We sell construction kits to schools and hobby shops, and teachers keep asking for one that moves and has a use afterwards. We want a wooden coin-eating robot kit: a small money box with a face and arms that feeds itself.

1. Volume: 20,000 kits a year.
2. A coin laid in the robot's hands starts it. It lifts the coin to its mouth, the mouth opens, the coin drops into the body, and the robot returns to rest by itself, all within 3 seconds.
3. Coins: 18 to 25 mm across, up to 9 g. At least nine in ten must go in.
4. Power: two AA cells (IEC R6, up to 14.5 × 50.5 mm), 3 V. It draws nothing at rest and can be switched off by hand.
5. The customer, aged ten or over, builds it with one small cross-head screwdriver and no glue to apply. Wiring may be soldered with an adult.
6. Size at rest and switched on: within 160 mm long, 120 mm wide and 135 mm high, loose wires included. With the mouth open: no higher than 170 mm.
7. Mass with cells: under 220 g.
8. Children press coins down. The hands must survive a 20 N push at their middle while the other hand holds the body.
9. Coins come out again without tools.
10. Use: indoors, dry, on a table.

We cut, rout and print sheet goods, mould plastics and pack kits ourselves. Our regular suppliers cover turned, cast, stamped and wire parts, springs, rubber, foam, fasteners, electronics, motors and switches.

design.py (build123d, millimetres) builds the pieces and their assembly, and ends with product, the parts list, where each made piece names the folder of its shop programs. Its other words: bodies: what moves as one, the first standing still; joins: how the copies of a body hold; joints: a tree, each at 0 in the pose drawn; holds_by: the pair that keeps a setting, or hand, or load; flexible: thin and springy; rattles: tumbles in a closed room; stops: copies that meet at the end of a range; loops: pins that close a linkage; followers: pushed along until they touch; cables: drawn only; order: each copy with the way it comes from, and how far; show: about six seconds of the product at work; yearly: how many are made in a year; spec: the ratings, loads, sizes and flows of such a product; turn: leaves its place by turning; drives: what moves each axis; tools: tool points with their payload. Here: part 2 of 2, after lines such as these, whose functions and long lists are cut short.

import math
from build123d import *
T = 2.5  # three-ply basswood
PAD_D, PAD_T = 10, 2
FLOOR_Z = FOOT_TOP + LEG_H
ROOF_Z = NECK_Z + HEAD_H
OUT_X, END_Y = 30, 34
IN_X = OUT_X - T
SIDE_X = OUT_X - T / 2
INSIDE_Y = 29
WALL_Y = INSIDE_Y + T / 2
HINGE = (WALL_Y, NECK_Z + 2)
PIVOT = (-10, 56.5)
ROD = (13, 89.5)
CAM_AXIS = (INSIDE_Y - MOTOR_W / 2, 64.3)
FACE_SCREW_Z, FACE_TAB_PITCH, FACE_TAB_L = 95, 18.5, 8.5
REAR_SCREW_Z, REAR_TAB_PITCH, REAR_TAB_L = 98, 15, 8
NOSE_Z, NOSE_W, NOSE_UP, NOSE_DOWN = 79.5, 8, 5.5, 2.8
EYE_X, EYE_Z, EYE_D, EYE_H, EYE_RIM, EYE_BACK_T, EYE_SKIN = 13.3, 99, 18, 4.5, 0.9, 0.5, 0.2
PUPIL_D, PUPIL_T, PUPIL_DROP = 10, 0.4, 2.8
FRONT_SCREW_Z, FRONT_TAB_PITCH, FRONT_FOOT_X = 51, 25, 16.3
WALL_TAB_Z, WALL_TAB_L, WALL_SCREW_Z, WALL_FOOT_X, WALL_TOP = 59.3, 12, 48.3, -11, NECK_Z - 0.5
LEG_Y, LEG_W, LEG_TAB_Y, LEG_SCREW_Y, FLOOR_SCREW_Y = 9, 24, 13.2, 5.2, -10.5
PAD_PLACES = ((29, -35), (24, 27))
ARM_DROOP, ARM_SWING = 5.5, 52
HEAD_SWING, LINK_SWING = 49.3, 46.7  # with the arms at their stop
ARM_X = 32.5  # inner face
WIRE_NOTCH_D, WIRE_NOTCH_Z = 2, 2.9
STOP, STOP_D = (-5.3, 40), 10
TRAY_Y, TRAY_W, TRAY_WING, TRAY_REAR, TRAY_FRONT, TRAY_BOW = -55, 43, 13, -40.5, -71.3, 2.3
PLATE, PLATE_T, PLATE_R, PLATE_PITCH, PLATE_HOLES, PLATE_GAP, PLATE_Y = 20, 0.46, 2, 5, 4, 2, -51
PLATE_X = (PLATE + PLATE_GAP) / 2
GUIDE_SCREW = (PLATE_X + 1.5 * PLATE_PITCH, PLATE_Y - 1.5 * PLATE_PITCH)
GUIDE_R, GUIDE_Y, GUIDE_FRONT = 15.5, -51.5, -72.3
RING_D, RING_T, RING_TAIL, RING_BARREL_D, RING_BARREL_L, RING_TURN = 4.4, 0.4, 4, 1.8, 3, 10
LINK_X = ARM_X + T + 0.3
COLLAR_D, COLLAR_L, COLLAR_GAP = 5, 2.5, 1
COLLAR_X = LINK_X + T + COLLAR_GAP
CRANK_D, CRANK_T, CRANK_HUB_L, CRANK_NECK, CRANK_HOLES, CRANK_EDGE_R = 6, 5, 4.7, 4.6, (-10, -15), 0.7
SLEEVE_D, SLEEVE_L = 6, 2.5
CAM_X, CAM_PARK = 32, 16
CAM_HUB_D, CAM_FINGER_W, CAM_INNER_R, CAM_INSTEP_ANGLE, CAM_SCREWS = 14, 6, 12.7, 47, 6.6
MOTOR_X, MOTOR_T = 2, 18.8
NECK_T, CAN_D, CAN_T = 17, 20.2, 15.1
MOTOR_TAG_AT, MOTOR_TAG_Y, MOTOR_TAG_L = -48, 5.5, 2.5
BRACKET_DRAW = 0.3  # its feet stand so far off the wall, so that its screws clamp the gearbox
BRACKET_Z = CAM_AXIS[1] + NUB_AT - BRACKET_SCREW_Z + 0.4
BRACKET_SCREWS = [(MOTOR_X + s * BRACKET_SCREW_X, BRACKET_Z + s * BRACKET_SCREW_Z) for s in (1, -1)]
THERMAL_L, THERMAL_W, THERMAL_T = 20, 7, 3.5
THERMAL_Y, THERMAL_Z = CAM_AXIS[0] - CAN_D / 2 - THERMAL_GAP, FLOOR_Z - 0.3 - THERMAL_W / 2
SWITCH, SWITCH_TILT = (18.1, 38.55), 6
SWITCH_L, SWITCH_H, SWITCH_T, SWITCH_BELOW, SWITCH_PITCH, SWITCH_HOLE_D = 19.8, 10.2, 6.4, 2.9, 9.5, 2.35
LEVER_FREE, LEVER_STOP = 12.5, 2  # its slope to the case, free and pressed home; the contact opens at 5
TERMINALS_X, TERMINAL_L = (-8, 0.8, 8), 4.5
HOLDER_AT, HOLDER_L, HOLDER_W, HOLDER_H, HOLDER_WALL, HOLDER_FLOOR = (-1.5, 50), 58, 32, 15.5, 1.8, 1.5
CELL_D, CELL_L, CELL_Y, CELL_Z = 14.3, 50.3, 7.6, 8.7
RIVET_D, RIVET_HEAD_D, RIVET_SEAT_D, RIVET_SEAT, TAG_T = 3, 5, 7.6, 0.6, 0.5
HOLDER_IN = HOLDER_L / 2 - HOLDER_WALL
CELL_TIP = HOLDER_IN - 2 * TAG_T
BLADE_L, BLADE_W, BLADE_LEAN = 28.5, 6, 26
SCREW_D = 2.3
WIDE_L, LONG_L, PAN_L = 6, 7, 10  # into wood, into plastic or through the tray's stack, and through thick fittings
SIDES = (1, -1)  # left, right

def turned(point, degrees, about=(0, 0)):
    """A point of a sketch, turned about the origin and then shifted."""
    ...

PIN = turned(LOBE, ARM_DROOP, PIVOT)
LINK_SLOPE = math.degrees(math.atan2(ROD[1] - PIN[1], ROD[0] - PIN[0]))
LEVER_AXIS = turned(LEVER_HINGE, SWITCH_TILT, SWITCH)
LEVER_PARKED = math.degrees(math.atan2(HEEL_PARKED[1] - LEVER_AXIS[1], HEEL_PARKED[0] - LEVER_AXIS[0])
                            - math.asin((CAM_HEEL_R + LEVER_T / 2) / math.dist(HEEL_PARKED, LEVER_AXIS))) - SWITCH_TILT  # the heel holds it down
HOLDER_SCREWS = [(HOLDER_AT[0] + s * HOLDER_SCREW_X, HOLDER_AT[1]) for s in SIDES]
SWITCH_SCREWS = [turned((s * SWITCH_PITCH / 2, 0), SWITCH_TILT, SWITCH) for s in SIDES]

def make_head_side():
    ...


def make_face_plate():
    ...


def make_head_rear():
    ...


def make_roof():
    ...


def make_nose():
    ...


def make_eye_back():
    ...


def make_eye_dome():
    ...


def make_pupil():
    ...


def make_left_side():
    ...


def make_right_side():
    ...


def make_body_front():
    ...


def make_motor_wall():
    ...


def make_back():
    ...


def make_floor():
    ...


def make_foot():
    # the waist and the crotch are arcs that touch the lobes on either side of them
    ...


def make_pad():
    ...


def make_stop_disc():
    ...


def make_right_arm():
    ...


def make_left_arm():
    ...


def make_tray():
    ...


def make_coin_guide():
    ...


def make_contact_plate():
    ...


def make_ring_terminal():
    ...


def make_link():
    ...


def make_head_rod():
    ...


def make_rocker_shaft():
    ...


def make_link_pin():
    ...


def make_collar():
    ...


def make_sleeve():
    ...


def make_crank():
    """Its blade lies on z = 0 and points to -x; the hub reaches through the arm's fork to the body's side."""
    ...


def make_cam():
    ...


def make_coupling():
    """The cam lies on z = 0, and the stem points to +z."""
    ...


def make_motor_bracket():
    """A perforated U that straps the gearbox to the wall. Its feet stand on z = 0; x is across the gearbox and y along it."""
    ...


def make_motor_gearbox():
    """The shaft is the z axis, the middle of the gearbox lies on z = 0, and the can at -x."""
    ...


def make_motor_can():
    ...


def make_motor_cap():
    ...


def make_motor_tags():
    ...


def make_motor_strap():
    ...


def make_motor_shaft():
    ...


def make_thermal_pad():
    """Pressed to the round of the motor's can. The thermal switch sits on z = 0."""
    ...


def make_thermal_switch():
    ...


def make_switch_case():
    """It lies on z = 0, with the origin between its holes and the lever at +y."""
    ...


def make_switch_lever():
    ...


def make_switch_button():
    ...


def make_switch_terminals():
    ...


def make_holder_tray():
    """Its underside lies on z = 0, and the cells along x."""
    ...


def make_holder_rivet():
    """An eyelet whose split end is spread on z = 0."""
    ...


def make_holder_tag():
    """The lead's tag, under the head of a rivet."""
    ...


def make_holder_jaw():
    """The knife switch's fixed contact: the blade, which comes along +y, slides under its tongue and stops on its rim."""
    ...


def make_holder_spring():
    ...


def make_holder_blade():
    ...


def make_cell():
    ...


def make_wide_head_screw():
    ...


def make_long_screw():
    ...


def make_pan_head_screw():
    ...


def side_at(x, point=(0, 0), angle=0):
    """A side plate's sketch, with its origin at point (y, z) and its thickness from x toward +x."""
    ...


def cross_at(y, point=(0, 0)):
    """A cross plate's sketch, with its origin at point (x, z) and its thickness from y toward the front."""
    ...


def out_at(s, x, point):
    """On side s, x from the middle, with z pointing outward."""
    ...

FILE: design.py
def rear_at(y, point):
    return Plane((point[0], y, point[1]), x_dir=(-1, 0, 0), z_dir=(0, 1, 0)).location


def under_at(x, y, z):
    return Location((x, y, z), (180, 0, 0))


ON_ARM = Location((0, *PIVOT), (ARM_DROOP, 0, 0))
ON_MOTOR = side_at(MOTOR_X, CAM_AXIS, 90)
ON_SWITCH = side_at(OUT_X, SWITCH, SWITCH_TILT)
ON_LEVER = side_at(OUT_X + SWITCH_T / 2, LEVER_AXIS, SWITCH_TILT + LEVER_PARKED)
ON_HOLDER = rear_at(END_Y, HOLDER_AT)
ON_THERMAL = cross_at(THERMAL_Y, (MOTOR_X, THERMAL_Z))
FACE_Y = -INSIDE_Y - T
CRANK_X = ARM_X + T
RING_Z = T / 2 + PLATE_T
GUIDE_Z = RING_Z + RING_T


def in_holder(end, row, x, turn=0):
    """On the axis of the upper (1) or lower (-1) cell, x from the middle toward that end, with z pointing inward."""
    return ON_HOLDER * Plane((end * x, row * CELL_Y, CELL_Z), x_dir=(0, 1, 0), z_dir=(-end, 0, 0)).location * Location((0, 0), turn)


def ring_at(s):
    return ON_ARM * Location((s * GUIDE_SCREW[0], GUIDE_SCREW[1], RING_Z), (0, 0, 90 - s * (90 - RING_TURN)))


if __name__ == "__main__":
    wide, long, pan, collar = make_wide_head_screw(), make_long_screw(), make_pan_head_screw(), make_collar()
    head_side, link, disc, pad, plate = make_head_side(), make_link(), make_stop_disc(), make_pad(), make_contact_plate()
    crank, sleeve, pin, ring = make_crank(), make_sleeve(), make_link_pin(), make_ring_terminal()
    eye_back, eye_dome, pupil = make_eye_back(), make_eye_dome(), make_pupil()
    rivet, tag, spring, cell = make_holder_rivet(), make_holder_tag(), make_holder_spring(), make_cell()
    assembly = Compound(children=[
        Location((0, 0, PAD_T)) * make_foot(),  # Foot-1
        *[Location((s * x, y, 0)) * pad for x, y in PAD_PLACES for s in SIDES],  # Pad
        Location((0, 0, FLOOR_Z)) * make_floor(),  # Floor-1
        side_at(IN_X) * make_left_side(),  # Left side-1
        side_at(-OUT_X) * make_right_side(),  # Right side-1
        cross_at(-INSIDE_Y) * make_body_front(),  # Body front-1
        cross_at(INSIDE_Y + T) * make_motor_wall(),  # Motor wall-1
        cross_at(END_Y) * make_back(),  # Back-1
        *[side_at(OUT_X + i * T, STOP) * disc for i in range(2)],  # Stop disc
        *[side_at(x) * head_side for x in (IN_X, -OUT_X)],  # Head side
        cross_at(-INSIDE_Y) * make_face_plate(),  # Face plate-1
        cross_at(INSIDE_Y + T) * make_head_rear(),  # Head rear-1
        Location((0, 0, ROOF_Z)) * make_roof(),  # Roof-1
        cross_at(FACE_Y, (0, NOSE_Z)) * make_nose(),  # Nose-1
        *[cross_at(FACE_Y, (s * EYE_X, EYE_Z)) * eye_back for s in SIDES],  # Eye back
        *[cross_at(FACE_Y - EYE_BACK_T, (s * EYE_X, EYE_Z - PUPIL_DROP)) * pupil for s in SIDES],  # Pupil
        *[cross_at(FACE_Y - EYE_BACK_T, (s * EYE_X, EYE_Z)) * eye_dome for s in SIDES],  # Eye dome
        side_at(0, ROD) * make_head_rod(),  # Head rod-1
        *[side_at(x, PIN, LINK_SLOPE) * link for x in (LINK_X, -LINK_X - T)],  # Link
        *[out_at(s, x, ROD) * collar for x in (OUT_X + 0.1, OUT_X + 0.1 + COLLAR_L, COLLAR_X) for s in SIDES],  # Collar
        *[out_at(s, COLLAR_X, PIN) * collar for s in SIDES],  # Collar
        *[out_at(s, ARM_X, PIN) * pin for s in SIDES],  # Link pin
        ON_ARM * side_at(0) * make_rocker_shaft(),  # Rocker shaft-1
        ON_ARM * side_at(ARM_X) * make_left_arm(),  # Left arm-1
        ON_ARM * side_at(-ARM_X - T) * make_right_arm(),  # Right arm-1
        *[ON_ARM * out_at(s, CRANK_X, (0, 0)) * crank for s in SIDES],  # Crank
        *[ON_ARM * out_at(s, CRANK_X + CRANK_T, (CRANK_HOLES[0], 0)) * sleeve for s in SIDES],  # Sleeve
        ON_ARM * Location((0, 0, -T / 2)) * make_tray(),  # Tray-1
        *[ON_ARM * Location((s * PLATE_X, PLATE_Y, T / 2)) * plate for s in SIDES],  # Contact plate
        *[ring_at(s) * ring for s in SIDES],  # Ring terminal
        ON_ARM * Location((0, 0, GUIDE_Z)) * make_coin_guide(),  # Coin guide-1
        ON_MOTOR * make_motor_gearbox(),  # Motor gearbox-1
        ON_MOTOR * make_motor_can(),  # Motor can-1
        ON_MOTOR * make_motor_cap(),  # Motor cap-1
        ON_MOTOR * make_motor_tags(),  # Motor tags-1
        ON_MOTOR * make_motor_strap(),  # Motor strap-1
        side_at(MOTOR_X, CAM_AXIS, CAM_PARK) * make_motor_shaft(),  # Motor shaft-1
        cross_at(INSIDE_Y - BRACKET_DRAW, (MOTOR_X, BRACKET_Z)) * make_motor_bracket(),  # Motor bracket-1
        ON_THERMAL * make_thermal_pad(),  # Thermal pad-1
        ON_THERMAL * make_thermal_switch(),  # Thermal switch-1
        side_at(CAM_X, CAM_AXIS, CAM_PARK) * Rot(180, 0, 0) * make_coupling(),  # Coupling-1
        side_at(CAM_X, CAM_AXIS, CAM_PARK) * make_cam(),  # Cam-1
        ON_SWITCH * make_switch_case(),  # Switch case-1
        ON_SWITCH * make_switch_terminals(),  # Switch terminals-1
        ON_LEVER * make_switch_lever(),  # Switch lever-1
        ON_LEVER * make_switch_button(),  # Switch button-1
        ON_HOLDER * make_holder_tray(),  # Holder tray-1
        *[in_holder(end, row, HOLDER_L / 2 - RIVET_SEAT) * Rot(180, 0, 0) * rivet for end in SIDES for row in SIDES],  # Holder rivet
        *[in_holder(-1, row, HOLDER_IN, -90 - 35 * row) * tag for row in SIDES],  # Holder tag
        in_holder(1, 1, HOLDER_IN, -BLADE_LEAN) * make_holder_jaw(),  # Holder jaw-1
        in_holder(1, -1, HOLDER_IN, -BLADE_LEAN) * make_holder_blade(),  # Holder blade-1
        *[in_holder(s, s, CELL_TIP) * spring for s in SIDES],  # Holder spring
        *[in_holder(s, s, CELL_L - CELL_TIP) * cell for s in SIDES],  # Cell
        *[out_at(s, OUT_X, p) * wide for p in ((-WALL_Y, FACE_SCREW_Z), (WALL_Y, REAR_SCREW_Z)) for s in SIDES],  # Wide head screw
        *[Location((s * SIDE_X, 0, ROOF_Z + T)) * wide for s in SIDES],  # Wide head screw
        cross_at(FACE_Y - T, (0, NOSE_Z)) * wide,  # Wide head screw
        out_at(-1, OUT_X, (WALL_Y, WALL_SCREW_Z)) * wide,  # Wide head screw
        *[out_at(s, OUT_X, (-WALL_Y, FRONT_SCREW_Z)) * wide for s in SIDES],  # Wide head screw
        *[under_at(s * SIDE_X, y, z) * wide for y, z in ((FLOOR_SCREW_Y, FLOOR_Z), (LEG_SCREW_Y, PAD_T)) for s in SIDES],  # Wide head screw
        *[rear_at(END_Y + HOLDER_FLOOR, p) * wide for p in HOLDER_SCREWS],  # Wide head screw
        *[rear_at(INSIDE_Y + T, p) * long for p in BRACKET_SCREWS],  # Long screw
        *[side_at(CAM_X + T, turned((s * CAM_SCREWS / 2, 0), CAM_PARK, CAM_AXIS)) * long for s in SIDES],  # Long screw
        *[ON_ARM * Location((s * GUIDE_SCREW[0], GUIDE_SCREW[1], GUIDE_Z + T)) * long for s in SIDES],  # Long screw
        *[side_at(OUT_X + SWITCH_T, p) * pan for p in SWITCH_SCREWS],  # Pan head screw
        *[ON_ARM * out_at(s, CRANK_X + CRANK_T + SLEEVE_L, (CRANK_HOLES[0], 0)) * pan for s in SIDES],  # Pan head screw
        side_at(OUT_X + 2 * T, STOP) * pan,  # Pan head screw
    ])


# ---------------------------------------------------------------- product

def at(place, *point):
    return list((place * Location(point)).position)


def axis_at(point, x=0):
    return [x, *point]


def named(name, *numbers):
    return [f"{name}-{n}" for n in numbers]


def screws(*numbers):
    return named("Wide head screw", *numbers)


def put(copies, way, travel):
    return {"put": [copies] if isinstance(copies, str) else copies, "from": list(way), "travel": travel}


def plywood(folder):
    return {"folder": folder, "material": "plywood", "finish": "plywood"}


def self_tapping(length):
    return [{"male": True, "d": SCREW_D, "pitch": -0.9, "from": [0, 0, 0], "to": [0, 0, -length]}]


def lead(finish, *points):
    return {"d": 1.2, "finish": finish, "through": [list(p) if isinstance(p[0], str) else ["body", list(p)] for p in points]}


def tray_lead(s):
    """From the ring terminal, over the tray's wing and out through the arm."""
    barrel = RING_BARREL_D / 2 - 0.2
    return [("arms", at(ring_at(s), RING_TAIL + RING_BARREL_L / 2, 0, barrel)), ("arms", at(ring_at(s), RING_TAIL + RING_BARREL_L + 1, 0, barrel)),
            ("arms", at(ON_ARM, s * (ARM_X - 1), TRAY_Y - 0.2, WIRE_NOTCH_Z - 0.2)), ("arms", at(ON_ARM, s * (CRANK_X + 0.5), TRAY_Y, WIRE_NOTCH_Z - 0.2))]


LEFT, RIGHT, FRONT, REAR, ABOVE, BELOW = (1, 0, 0), (-1, 0, 0), (0, -1, 0), (0, 1, 0), (0, 0, 1), (0, 0, -1)
ABOVE_TRAY = (0, *turned((0, 1), ARM_DROOP))
COMMON, _, CLOSED = [at(ON_SWITCH, x, 1.6 - SWITCH_BELOW - TERMINAL_L, SWITCH_T / 2) for x in TERMINALS_X]
THERMAL_IN, THERMAL_OUT = [at(ON_THERMAL, -THERMAL_L / 2, s * 1.5, THERMAL_T / 2) for s in (1, -1)]
FRONT_TAG, REAR_TAG = [at(ON_MOTOR, MOTOR_TAG_AT, -s * MOTOR_TAG_Y, -(CAN_T + MOTOR_TAG_L) / 2) for s in (-1, 1)]
PLUS, MINUS = [at(in_holder(-1, row, HOLDER_IN, -90 - 35 * row), 5.5, 0, TAG_T) for row in SIDES]
PLUS_OUT, MINUS_OUT = [at(ON_HOLDER, -HOLDER_L / 2, row * 1.7, HOLDER_FLOOR + 1.1) for row in SIDES]
MOTOR = "TT gear motor 1:48, 3-6 V, 100 rpm and 0.04 N m stalled at 3 V, shaft and nub on one side"
MICROSWITCH = "KW11 lever microswitch 19.8 x 10.2 x 6.4, 5 A, short solder lugs"
CUT_OUT = "bimetal thermal cut-out 45 C, normally closed, self-resetting, 20 x 7 x 3.5, self-adhesive pad, red leads 120 and 20 mm"
HOLDER = "battery holder 2 x AA with knife switch, 58 x 32 x 16, 3 V"
EYE = "self-adhesive wobbly eye 18 mm"
MOTOR_FIXED = ["Motor gearbox-1", "Motor can-1", "Motor cap-1", "Motor tags-1", "Motor strap-1"]
HOLDER_PARTS = ["Holder tray-1", "Holder jaw-1", "Holder blade-1", *named("Holder rivet", 1, 2, 3, 4), *named("Holder tag", 1, 2), *named("Holder spring", 1, 2)]
# One turn of the cam: its angle, the arms' lift there, and the seconds that it takes to get there
# The tail slips off at 351, under power; the switch, whose lever takes up the shaft's play, opens at 355, and the cam must have coasted to rest by 409.
STROKE = ((235, 0, 0.9), (240, 4, 0.04), (252, 12.9, 0.08), (272, 29.1, 0.14), (280, 35.4, 0.05), (288, 40.8, 0.05), (296, 45, 0.05), (304, 47.8, 0.04), (312, 48.9, 0.04),
          (344, 48.9, 0.15), (348, 47.2, 0.03), (351, 43, 0.03), (360, 0, 0.3), (360, 0, 0.7))

product = {
    "name": "Coin-eating robot, plywood kit",
    "yearly": 20000,
    "pieces": {
        "Foot": plywood("foot"), "Floor": plywood("floor"), "Left side": plywood("left_side"), "Right side": plywood("right_side"),
        "Body front": plywood("body_front"), "Motor wall": plywood("motor_wall"), "Back": plywood("back"), "Stop disc": plywood("stop_disc"),
        "Head side": plywood("head_side"), "Face plate": plywood("face_plate"), "Head rear": plywood("head_rear"), "Roof": plywood("roof"),
        "Nose": plywood("nose"), "Link": plywood("link"), "Left arm": plywood("left_arm"), "Right arm": plywood("right_arm"),
        "Tray": plywood("tray"), "Coin guide": plywood("coin_guide"), "Cam": plywood("cam"),
        "Pad": {"folder": "pad", "material": "foam", "finish": "black foam"},
        "Head rod": {"folder": "head_rod", "material": "steel C45", "finish": "nickel"},
        "Rocker shaft": {"folder": "rocker_shaft", "material": "bolt steel 23MnB4", "finish": "nickel"},
        "Link pin": {"folder": "link_pin", "material": "cold-heading steel C10C", "finish": "nickel"},
        "Contact plate": {"folder": "contact_plate", "material": "steel DC01", "finish": "nickel"},  # plated, since a coin's weight alone closes the contact
        "Collar": {"folder": "collar", "material": "HDPE", "finish": "#ff7a14 plastic"},
        "Sleeve": {"folder": "sleeve", "material": "HDPE", "finish": "#b4f046 plastic"},
        "Crank": {"folder": "crank", "material": "PP", "finish": "#ecebe6 plastic"},
        "Coupling": {"folder": "coupling", "material": "ABS", "finish": "#1478dc plastic"},
        "Motor bracket": {"folder": "motor_bracket", "material": "ABS", "finish": "#1478dc plastic"},
        "Motor gearbox": {"bought": MOTOR, "material": "abs", "finish": "yellow plastic", "grams": 11},
        "Motor can": {"bought": MOTOR, "material": "zinc steel", "finish": "zinc steel", "grams": 15.5},
        "Motor cap": {"bought": MOTOR, "material": "nylon", "finish": "#e6b43c plastic", "grams": 1.4},
        "Motor tags": {"bought": MOTOR, "material": "brass", "finish": "brass", "grams": 0.02},
        "Motor strap": {"bought": MOTOR, "material": "pc", "finish": "clear", "grams": 0.4, "flexible": True},
        "Motor shaft": {"bought": MOTOR, "material": "nylon", "finish": "white plastic", "grams": 0.8},
        "Thermal pad": {"bought": CUT_OUT, "material": "silicone", "finish": "#9aa0a6 plastic", "grams": 0.05},
        "Thermal switch": {"bought": CUT_OUT, "material": "pbt", "finish": "black plastic", "grams": 1},
        "Switch case": {"bought": MICROSWITCH, "material": "pbt", "finish": "black plastic", "grams": 1.3},
        "Switch terminals": {"bought": MICROSWITCH, "material": "brass", "finish": "silver-plated", "grams": 0.2},
        "Switch lever": {"bought": MICROSWITCH, "material": "stainless steel 301", "finish": "stainless steel", "grams": 0.15},
        "Switch button": {"bought": MICROSWITCH, "material": "pbt", "finish": "red plastic", "grams": 0.02},
        "Holder tray": {"bought": HOLDER, "material": "PP", "finish": "black plastic", "grams": 6},
        "Holder rivet": {"bought": HOLDER, "material": "brass", "finish": "brass", "grams": 0.2},
        "Holder tag": {"bought": HOLDER, "material": "brass", "finish": "nickel", "grams": 0.1},
        "Holder jaw": {"bought": HOLDER, "material": "steel, nickel plated", "finish": "nickel", "grams": 0.15},
        "Holder blade": {"bought": HOLDER, "material": "steel, nickel plated", "finish": "nickel", "grams": 0.65},
        "Holder spring": {"bought": HOLDER, "material": "spring steel, nickel plated", "finish": "nickel", "grams": 0.15, "flexible": True},
        "Cell": {"bought": "CELL AA", "grams": 23},
        "Ring terminal": {"bought": "bare ring terminal 0.25 mm2, M2.3", "material": "brass, tinned", "finish": "tinned", "grams": 0.08},
        "Eye back": {"bought": EYE, "material": "PS", "finish": "white plastic", "grams": 0.13},
        "Eye dome": {"bought": EYE, "material": "PET", "finish": "clear", "grams": 0.09},
        "Pupil": {"bought": EYE, "material": "PS", "finish": "black plastic", "grams": 0.03, "rattles": True},
        "Wide head screw": {"bought": "washer-head self-tapping screw PWB 2.3 x 6, cross recess", "material": "steel", "finish": "zinc steel", "grams": 0.29, "threads": self_tapping(WIDE_L)},
        "Long screw": {"bought": "washer-head self-tapping screw PWB 2.3 x 7, cross recess", "material": "steel", "finish": "zinc steel", "grams": 0.32, "threads": self_tapping(LONG_L)},
        "Pan head screw": {"bought": "pan-head self-tapping screw PB 2.3 x 10, cross recess", "material": "steel", "finish": "nickel", "grams": 0.38, "threads": self_tapping(PAN_L)},
    },
    "bodies": {
        "body": ["Foot-1"],
        "cam": ["Motor shaft-1", "Coupling-1", "Cam-1", *named("Long screw", 3, 4)],
        "arms": ["Rocker shaft-1", "Left arm-1", "Right arm-1", "Tray-1", "Coin guide-1", *named("Long screw", 5, 6), *named("Pan head screw", 3, 4), *named("Collar", 7, 8),
                 *[c for name in ("Crank", "Sleeve", "Link pin", "Contact plate", "Ring terminal") for c in named(name, 1, 2)]],
        "head": ["Face plate-1", "Head rear-1", "Roof-1", "Nose-1", "Head rod-1", *screws(*range(1, 8)), *named("Collar", *range(1, 7)),
                 *[c for name in ("Head side", "Eye back", "Eye dome", "Pupil") for c in named(name, 1, 2)]],
        "left link": ["Link-1"],
        "right link": ["Link-2"],
        "switch lever": ["Switch lever-1", "Switch button-1"],
        "knife switch": ["Holder blade-1"],
    },
    "joins": [
        *[[c, "Foot-1", "glue"] for c in named("Pad", 1, 2, 3, 4)],  # self-adhesive, like the eyes
        *[[c, "Face plate-1", "glue"] for c in named("Eye back", 1, 2)],
        ["Thermal pad-1", "Motor can-1", "glue"],
        *[[c, "Head rod-1", "press"] for c in named("Collar", *range(1, 7))],
        *[[f"Collar-{n + 6}", f"Link pin-{n}", "press"] for n in (1, 2)],
        *[[c, "Rocker shaft-1", "press"] for c in named("Crank", 1, 2)],  # on its flats
        ["Coupling-1", "Motor shaft-1", "press"],
        ["Motor bracket-1", "Motor gearbox-1", "snap"],  # over the nub; the bracket's screws then hold the gearbox to the wall
        *[[c, "Holder tray-1", "snap"] for c in named("Cell", 1, 2)],
    ],
    "joints": [
        {"name": "cam", "type": "hinge", "on": "body", "moves": "cam", "at": axis_at(CAM_AXIS, MOTOR_X), "axis": LEFT},
        {"name": "arms", "type": "hinge", "on": "body", "moves": "arms", "at": axis_at(PIVOT), "axis": RIGHT, "range": [0, ARM_SWING]},
        {"name": "head", "type": "hinge", "on": "body", "moves": "head", "at": axis_at(HINGE), "axis": RIGHT, "range": [0, HEAD_SWING]},
        {"name": "left link", "type": "hinge", "on": "arms", "moves": "left link", "at": axis_at(PIN, LINK_X + T / 2), "axis": LEFT, "range": [0, LINK_SWING]},
        {"name": "right link", "type": "hinge", "on": "arms", "moves": "right link", "at": axis_at(PIN, -LINK_X - T / 2), "axis": LEFT, "range": [0, LINK_SWING]},
        {"name": "switch lever", "type": "hinge", "on": "body", "moves": "switch lever", "at": axis_at(LEVER_AXIS, OUT_X + SWITCH_T / 2), "axis": LEFT,
         "range": [LEVER_STOP - LEVER_PARKED, LEVER_FREE - LEVER_PARKED]},
        {"name": "knife switch", "type": "hinge", "on": "body", "moves": "knife switch", "at": at(in_holder(1, -1, HOLDER_IN), 0, 0, 0), "axis": RIGHT,
         "range": [0, 90], "holds_by": ["Holder rivet-2", "Holder blade-1"]},
    ],
    "loops": [{"between": [name, "head"], "at": axis_at(ROD, s * (LINK_X + T / 2)), "axis": LEFT} for name, s in (("left link", 1), ("right link", -1))],
    "followers": [{"joint": "arms", "between": ["Left arm-1", "Cam-1"], "toward": -1},
                  {"joint": "switch lever", "between": ["Switch lever-1", "Cam-1"], "toward": 1}],
    "stops": [{"joint": "arms", "at": ARM_SWING, "between": ["Left arm-1", "Stop disc-2"]},
              {"joint": "head", "at": 0, "between": ["Head side-1", "Left side-1"]},
              {"joint": "knife switch", "at": 0, "between": ["Holder blade-1", "Holder jaw-1"]}],
    "drives": [{"joint": "cam", "by": ["Motor gearbox-1", "Motor shaft-1"], "rated": 0.01, "peak": 0.04, "speed": 600, "brake": False}],
    "tools": [{"on": "Tray-1", "at": at(ON_ARM, 0, GUIDE_Y, RING_Z), "payload_kg": 0.009}],
    # One rail: 3 V from two AA cells, joined by the holder's knife switch; 0.15 A running, 0.5 A stalled.
    # No board and no fuse: every path runs through the motor, which takes 1.5 W stalled, and the thermal switch on its can, which opens at 45 C.
    # Motor: plus by the red leads, through the thermal switch; minus by a black lead to the microswitch's common terminal.
    # Microswitch: its normally closed terminal goes to the holder's minus; the parked cam holds it open.
    # Coin sensor: the white leads put the two contact plates across the microswitch, so a coin starts one turn.
    "cables": [
        lead("red pvc", PLUS, PLUS_OUT, (30.5, 36.8, 49), (31.3, 37.5, 42), (29, 37, 33), (21, 37.5, 26), (9, 36, 16), (-6, 31, 11.5), (-14, 21, 12), (-17, 12, 18), (-12.5, 6, 22.6), THERMAL_IN),
        lead("red pvc", THERMAL_OUT, (-11.5, 6.2, 19.4), (-12, 10.5, 17.2), FRONT_TAG),
        lead("black pvc", REAR_TAG, (-10.5, 26, 17), (-8, 31, 18), (3, 33, 19), (18, 30, 20.5), (30, 26, 21.5), (35.3, 20, 23.5), (35.3, 13, 28), COMMON),
        lead("black pvc", MINUS, MINUS_OUT, (30, 35.8, 46), (32, 34.5, 41), (33, 32.5, 35.5), (33.3, 29.5, 33), CLOSED),
        lead("white pvc", *tray_lead(1), ("arms", [43, -62, 53.5]), ("arms", [53, -48, 50]), ("arms", [57, -28, 46]), (51, -8, 40), (40, 4.5, 32.5), COMMON),
        lead("white pvc", *tray_lead(-1), ("arms", [-38.5, -61, 54]), ("arms", [-40, -46, 52.8]), ("arms", [-41.5, -26, 51.2]), (-40.5, -8, 51.8), (-35, 13, 51.2),
             (-31.5, 25, 51.7), (-30.9, 31.5, 52), (-31.4, 35.3, 46.5), (-31.8, 35.8, 37.5), (-29.5, 36, 32), (-15, 35.3, 30.5), (15, 35.3, 30), (28, 35.5, 29.5), (32.4, 33.5, 29.8), (33.3, 29, 31), CLOSED),
    ],
    "order": [
        {"group": "head", "steps": [
            {"put": ["Head side-2"]}, put(["Face plate-1", "Head rear-1"], LEFT, 10), put("Head side-1", LEFT, 10), put("Roof-1", ABOVE, 10),
            put(screws(1, 3), LEFT, 10), put(screws(2, 4), RIGHT, 10), put(screws(5, 6), ABOVE, 10), put("Nose-1", FRONT, 10), put(screws(7), FRONT, 10),
            *[put([f"Eye back-{n}", f"Pupil-{n}", f"Eye dome-{n}"], FRONT, 10) for n in (1, 2)]]},
        {"group": "motor", "steps": [{"put": [*MOTOR_FIXED, "Motor shaft-1"]}, put("Motor bracket-1", FRONT, 30), put("Motor wall-1", REAR, 10), put(named("Long screw", 1, 2), REAR, 10)]},
        {"put": ["Right side-1"]}, put("@motor", LEFT, 10), put(screws(8), RIGHT, 10), put("Body front-1", LEFT, 10),
        {**put("@head", LEFT, 6), "turn": {"at": axis_at(HINGE), "axis": RIGHT, "angle": 15}},  # held open, so that its tongue clears the front
        put("Left side-1", LEFT, 10), put(screws(9), LEFT, 10), put(screws(10), RIGHT, 10),
        put("Floor-1", BELOW, 30), put(screws(11, 12), BELOW, 10), put(["Thermal pad-1", "Thermal switch-1"], FRONT, 10), put("Foot-1", BELOW, 10), put(screws(13, 14), BELOW, 10), put(named("Pad", 1, 2, 3, 4), BELOW, 10),
        put("Back-1", REAR, 10), put(HOLDER_PARTS, REAR, 10), put(screws(15, 16), REAR, 20),
        put(["Switch case-1", "Switch terminals-1", "Switch lever-1", "Switch button-1"], LEFT, 10), put(named("Pan head screw", 1, 2), LEFT, 15),
        {"group": "cam", "steps": [{"put": ["Coupling-1"]}, put("Cam-1", LEFT, 10), put(named("Long screw", 3, 4), LEFT, 10)]}, put("@cam", LEFT, 30),
        put("Head rod-1", LEFT, 95), put("Collar-1", LEFT, 20), put("Collar-3", LEFT, 20), put("Collar-2", RIGHT, 20), put("Collar-4", RIGHT, 20),
        put("Rocker shaft-1", LEFT, 85),
        *[{"group": f"{side.lower()} arm", "steps": [{"put": [f"{side} arm-1"]}, put(f"Crank-{n}", out, 10), put(f"Sleeve-{n}", out, 10),
                                                    put(f"Pan head screw-{n + 2}", out, 15), put(f"Link pin-{n}", inward, 15)]}
          for side, n, out, inward in (("Left", 1, LEFT, RIGHT), ("Right", 2, RIGHT, LEFT))],
        put("@left arm", LEFT, 15), put("Tray-1", RIGHT, 10), put("@right arm", RIGHT, 15),
        put("Link-1", LEFT, 15), put(named("Collar", 5, 7), LEFT, 10), put("Link-2", RIGHT, 15), put(named("Collar", 6, 8), RIGHT, 10),
        put(named("Contact plate", 1, 2), ABOVE_TRAY, 10), put(named("Ring terminal", 1, 2), ABOVE_TRAY, 10), put("Coin guide-1", ABOVE_TRAY, 10), put(named("Long screw", 5, 6), ABOVE_TRAY, 10),
        put("Stop disc-1", LEFT, 10), put("Stop disc-2", LEFT, 10), put("Pan head screw-5", LEFT, 15),
        put(named("Cell", 1, 2), REAR, 20),
    ],
    "show": [{"move": {"knife switch": 64}, "seconds": 0.4}, {"move": {"knife switch": 0}, "seconds": 0.4},
             *[{"move": {"cam": 360 * coin + cam, "arms": arms}, "seconds": seconds, "steady": True} for coin in range(2) for cam, arms, seconds in STROKE]],
    "spec": {"size": [95, 130, 120], "grams": 121 + 2 * 23, "volts": 3,
             # A 9 g coin, the arms and the head weigh 16 N mm about the pivot. The motor is rated 10 N mm and stalls at 40: a turn asks 5.5 rms, and 21 for a moment.
             "work": [{"drive": "cam", "by": "motor", "out": "arms", "travel": 48, "newtons": 16, "rated": 10}],
             "loads": [{"on": "Tray-1", "newtons": 20, "way": BELOW}]},  # a finger that presses a coin down while the body is held
}
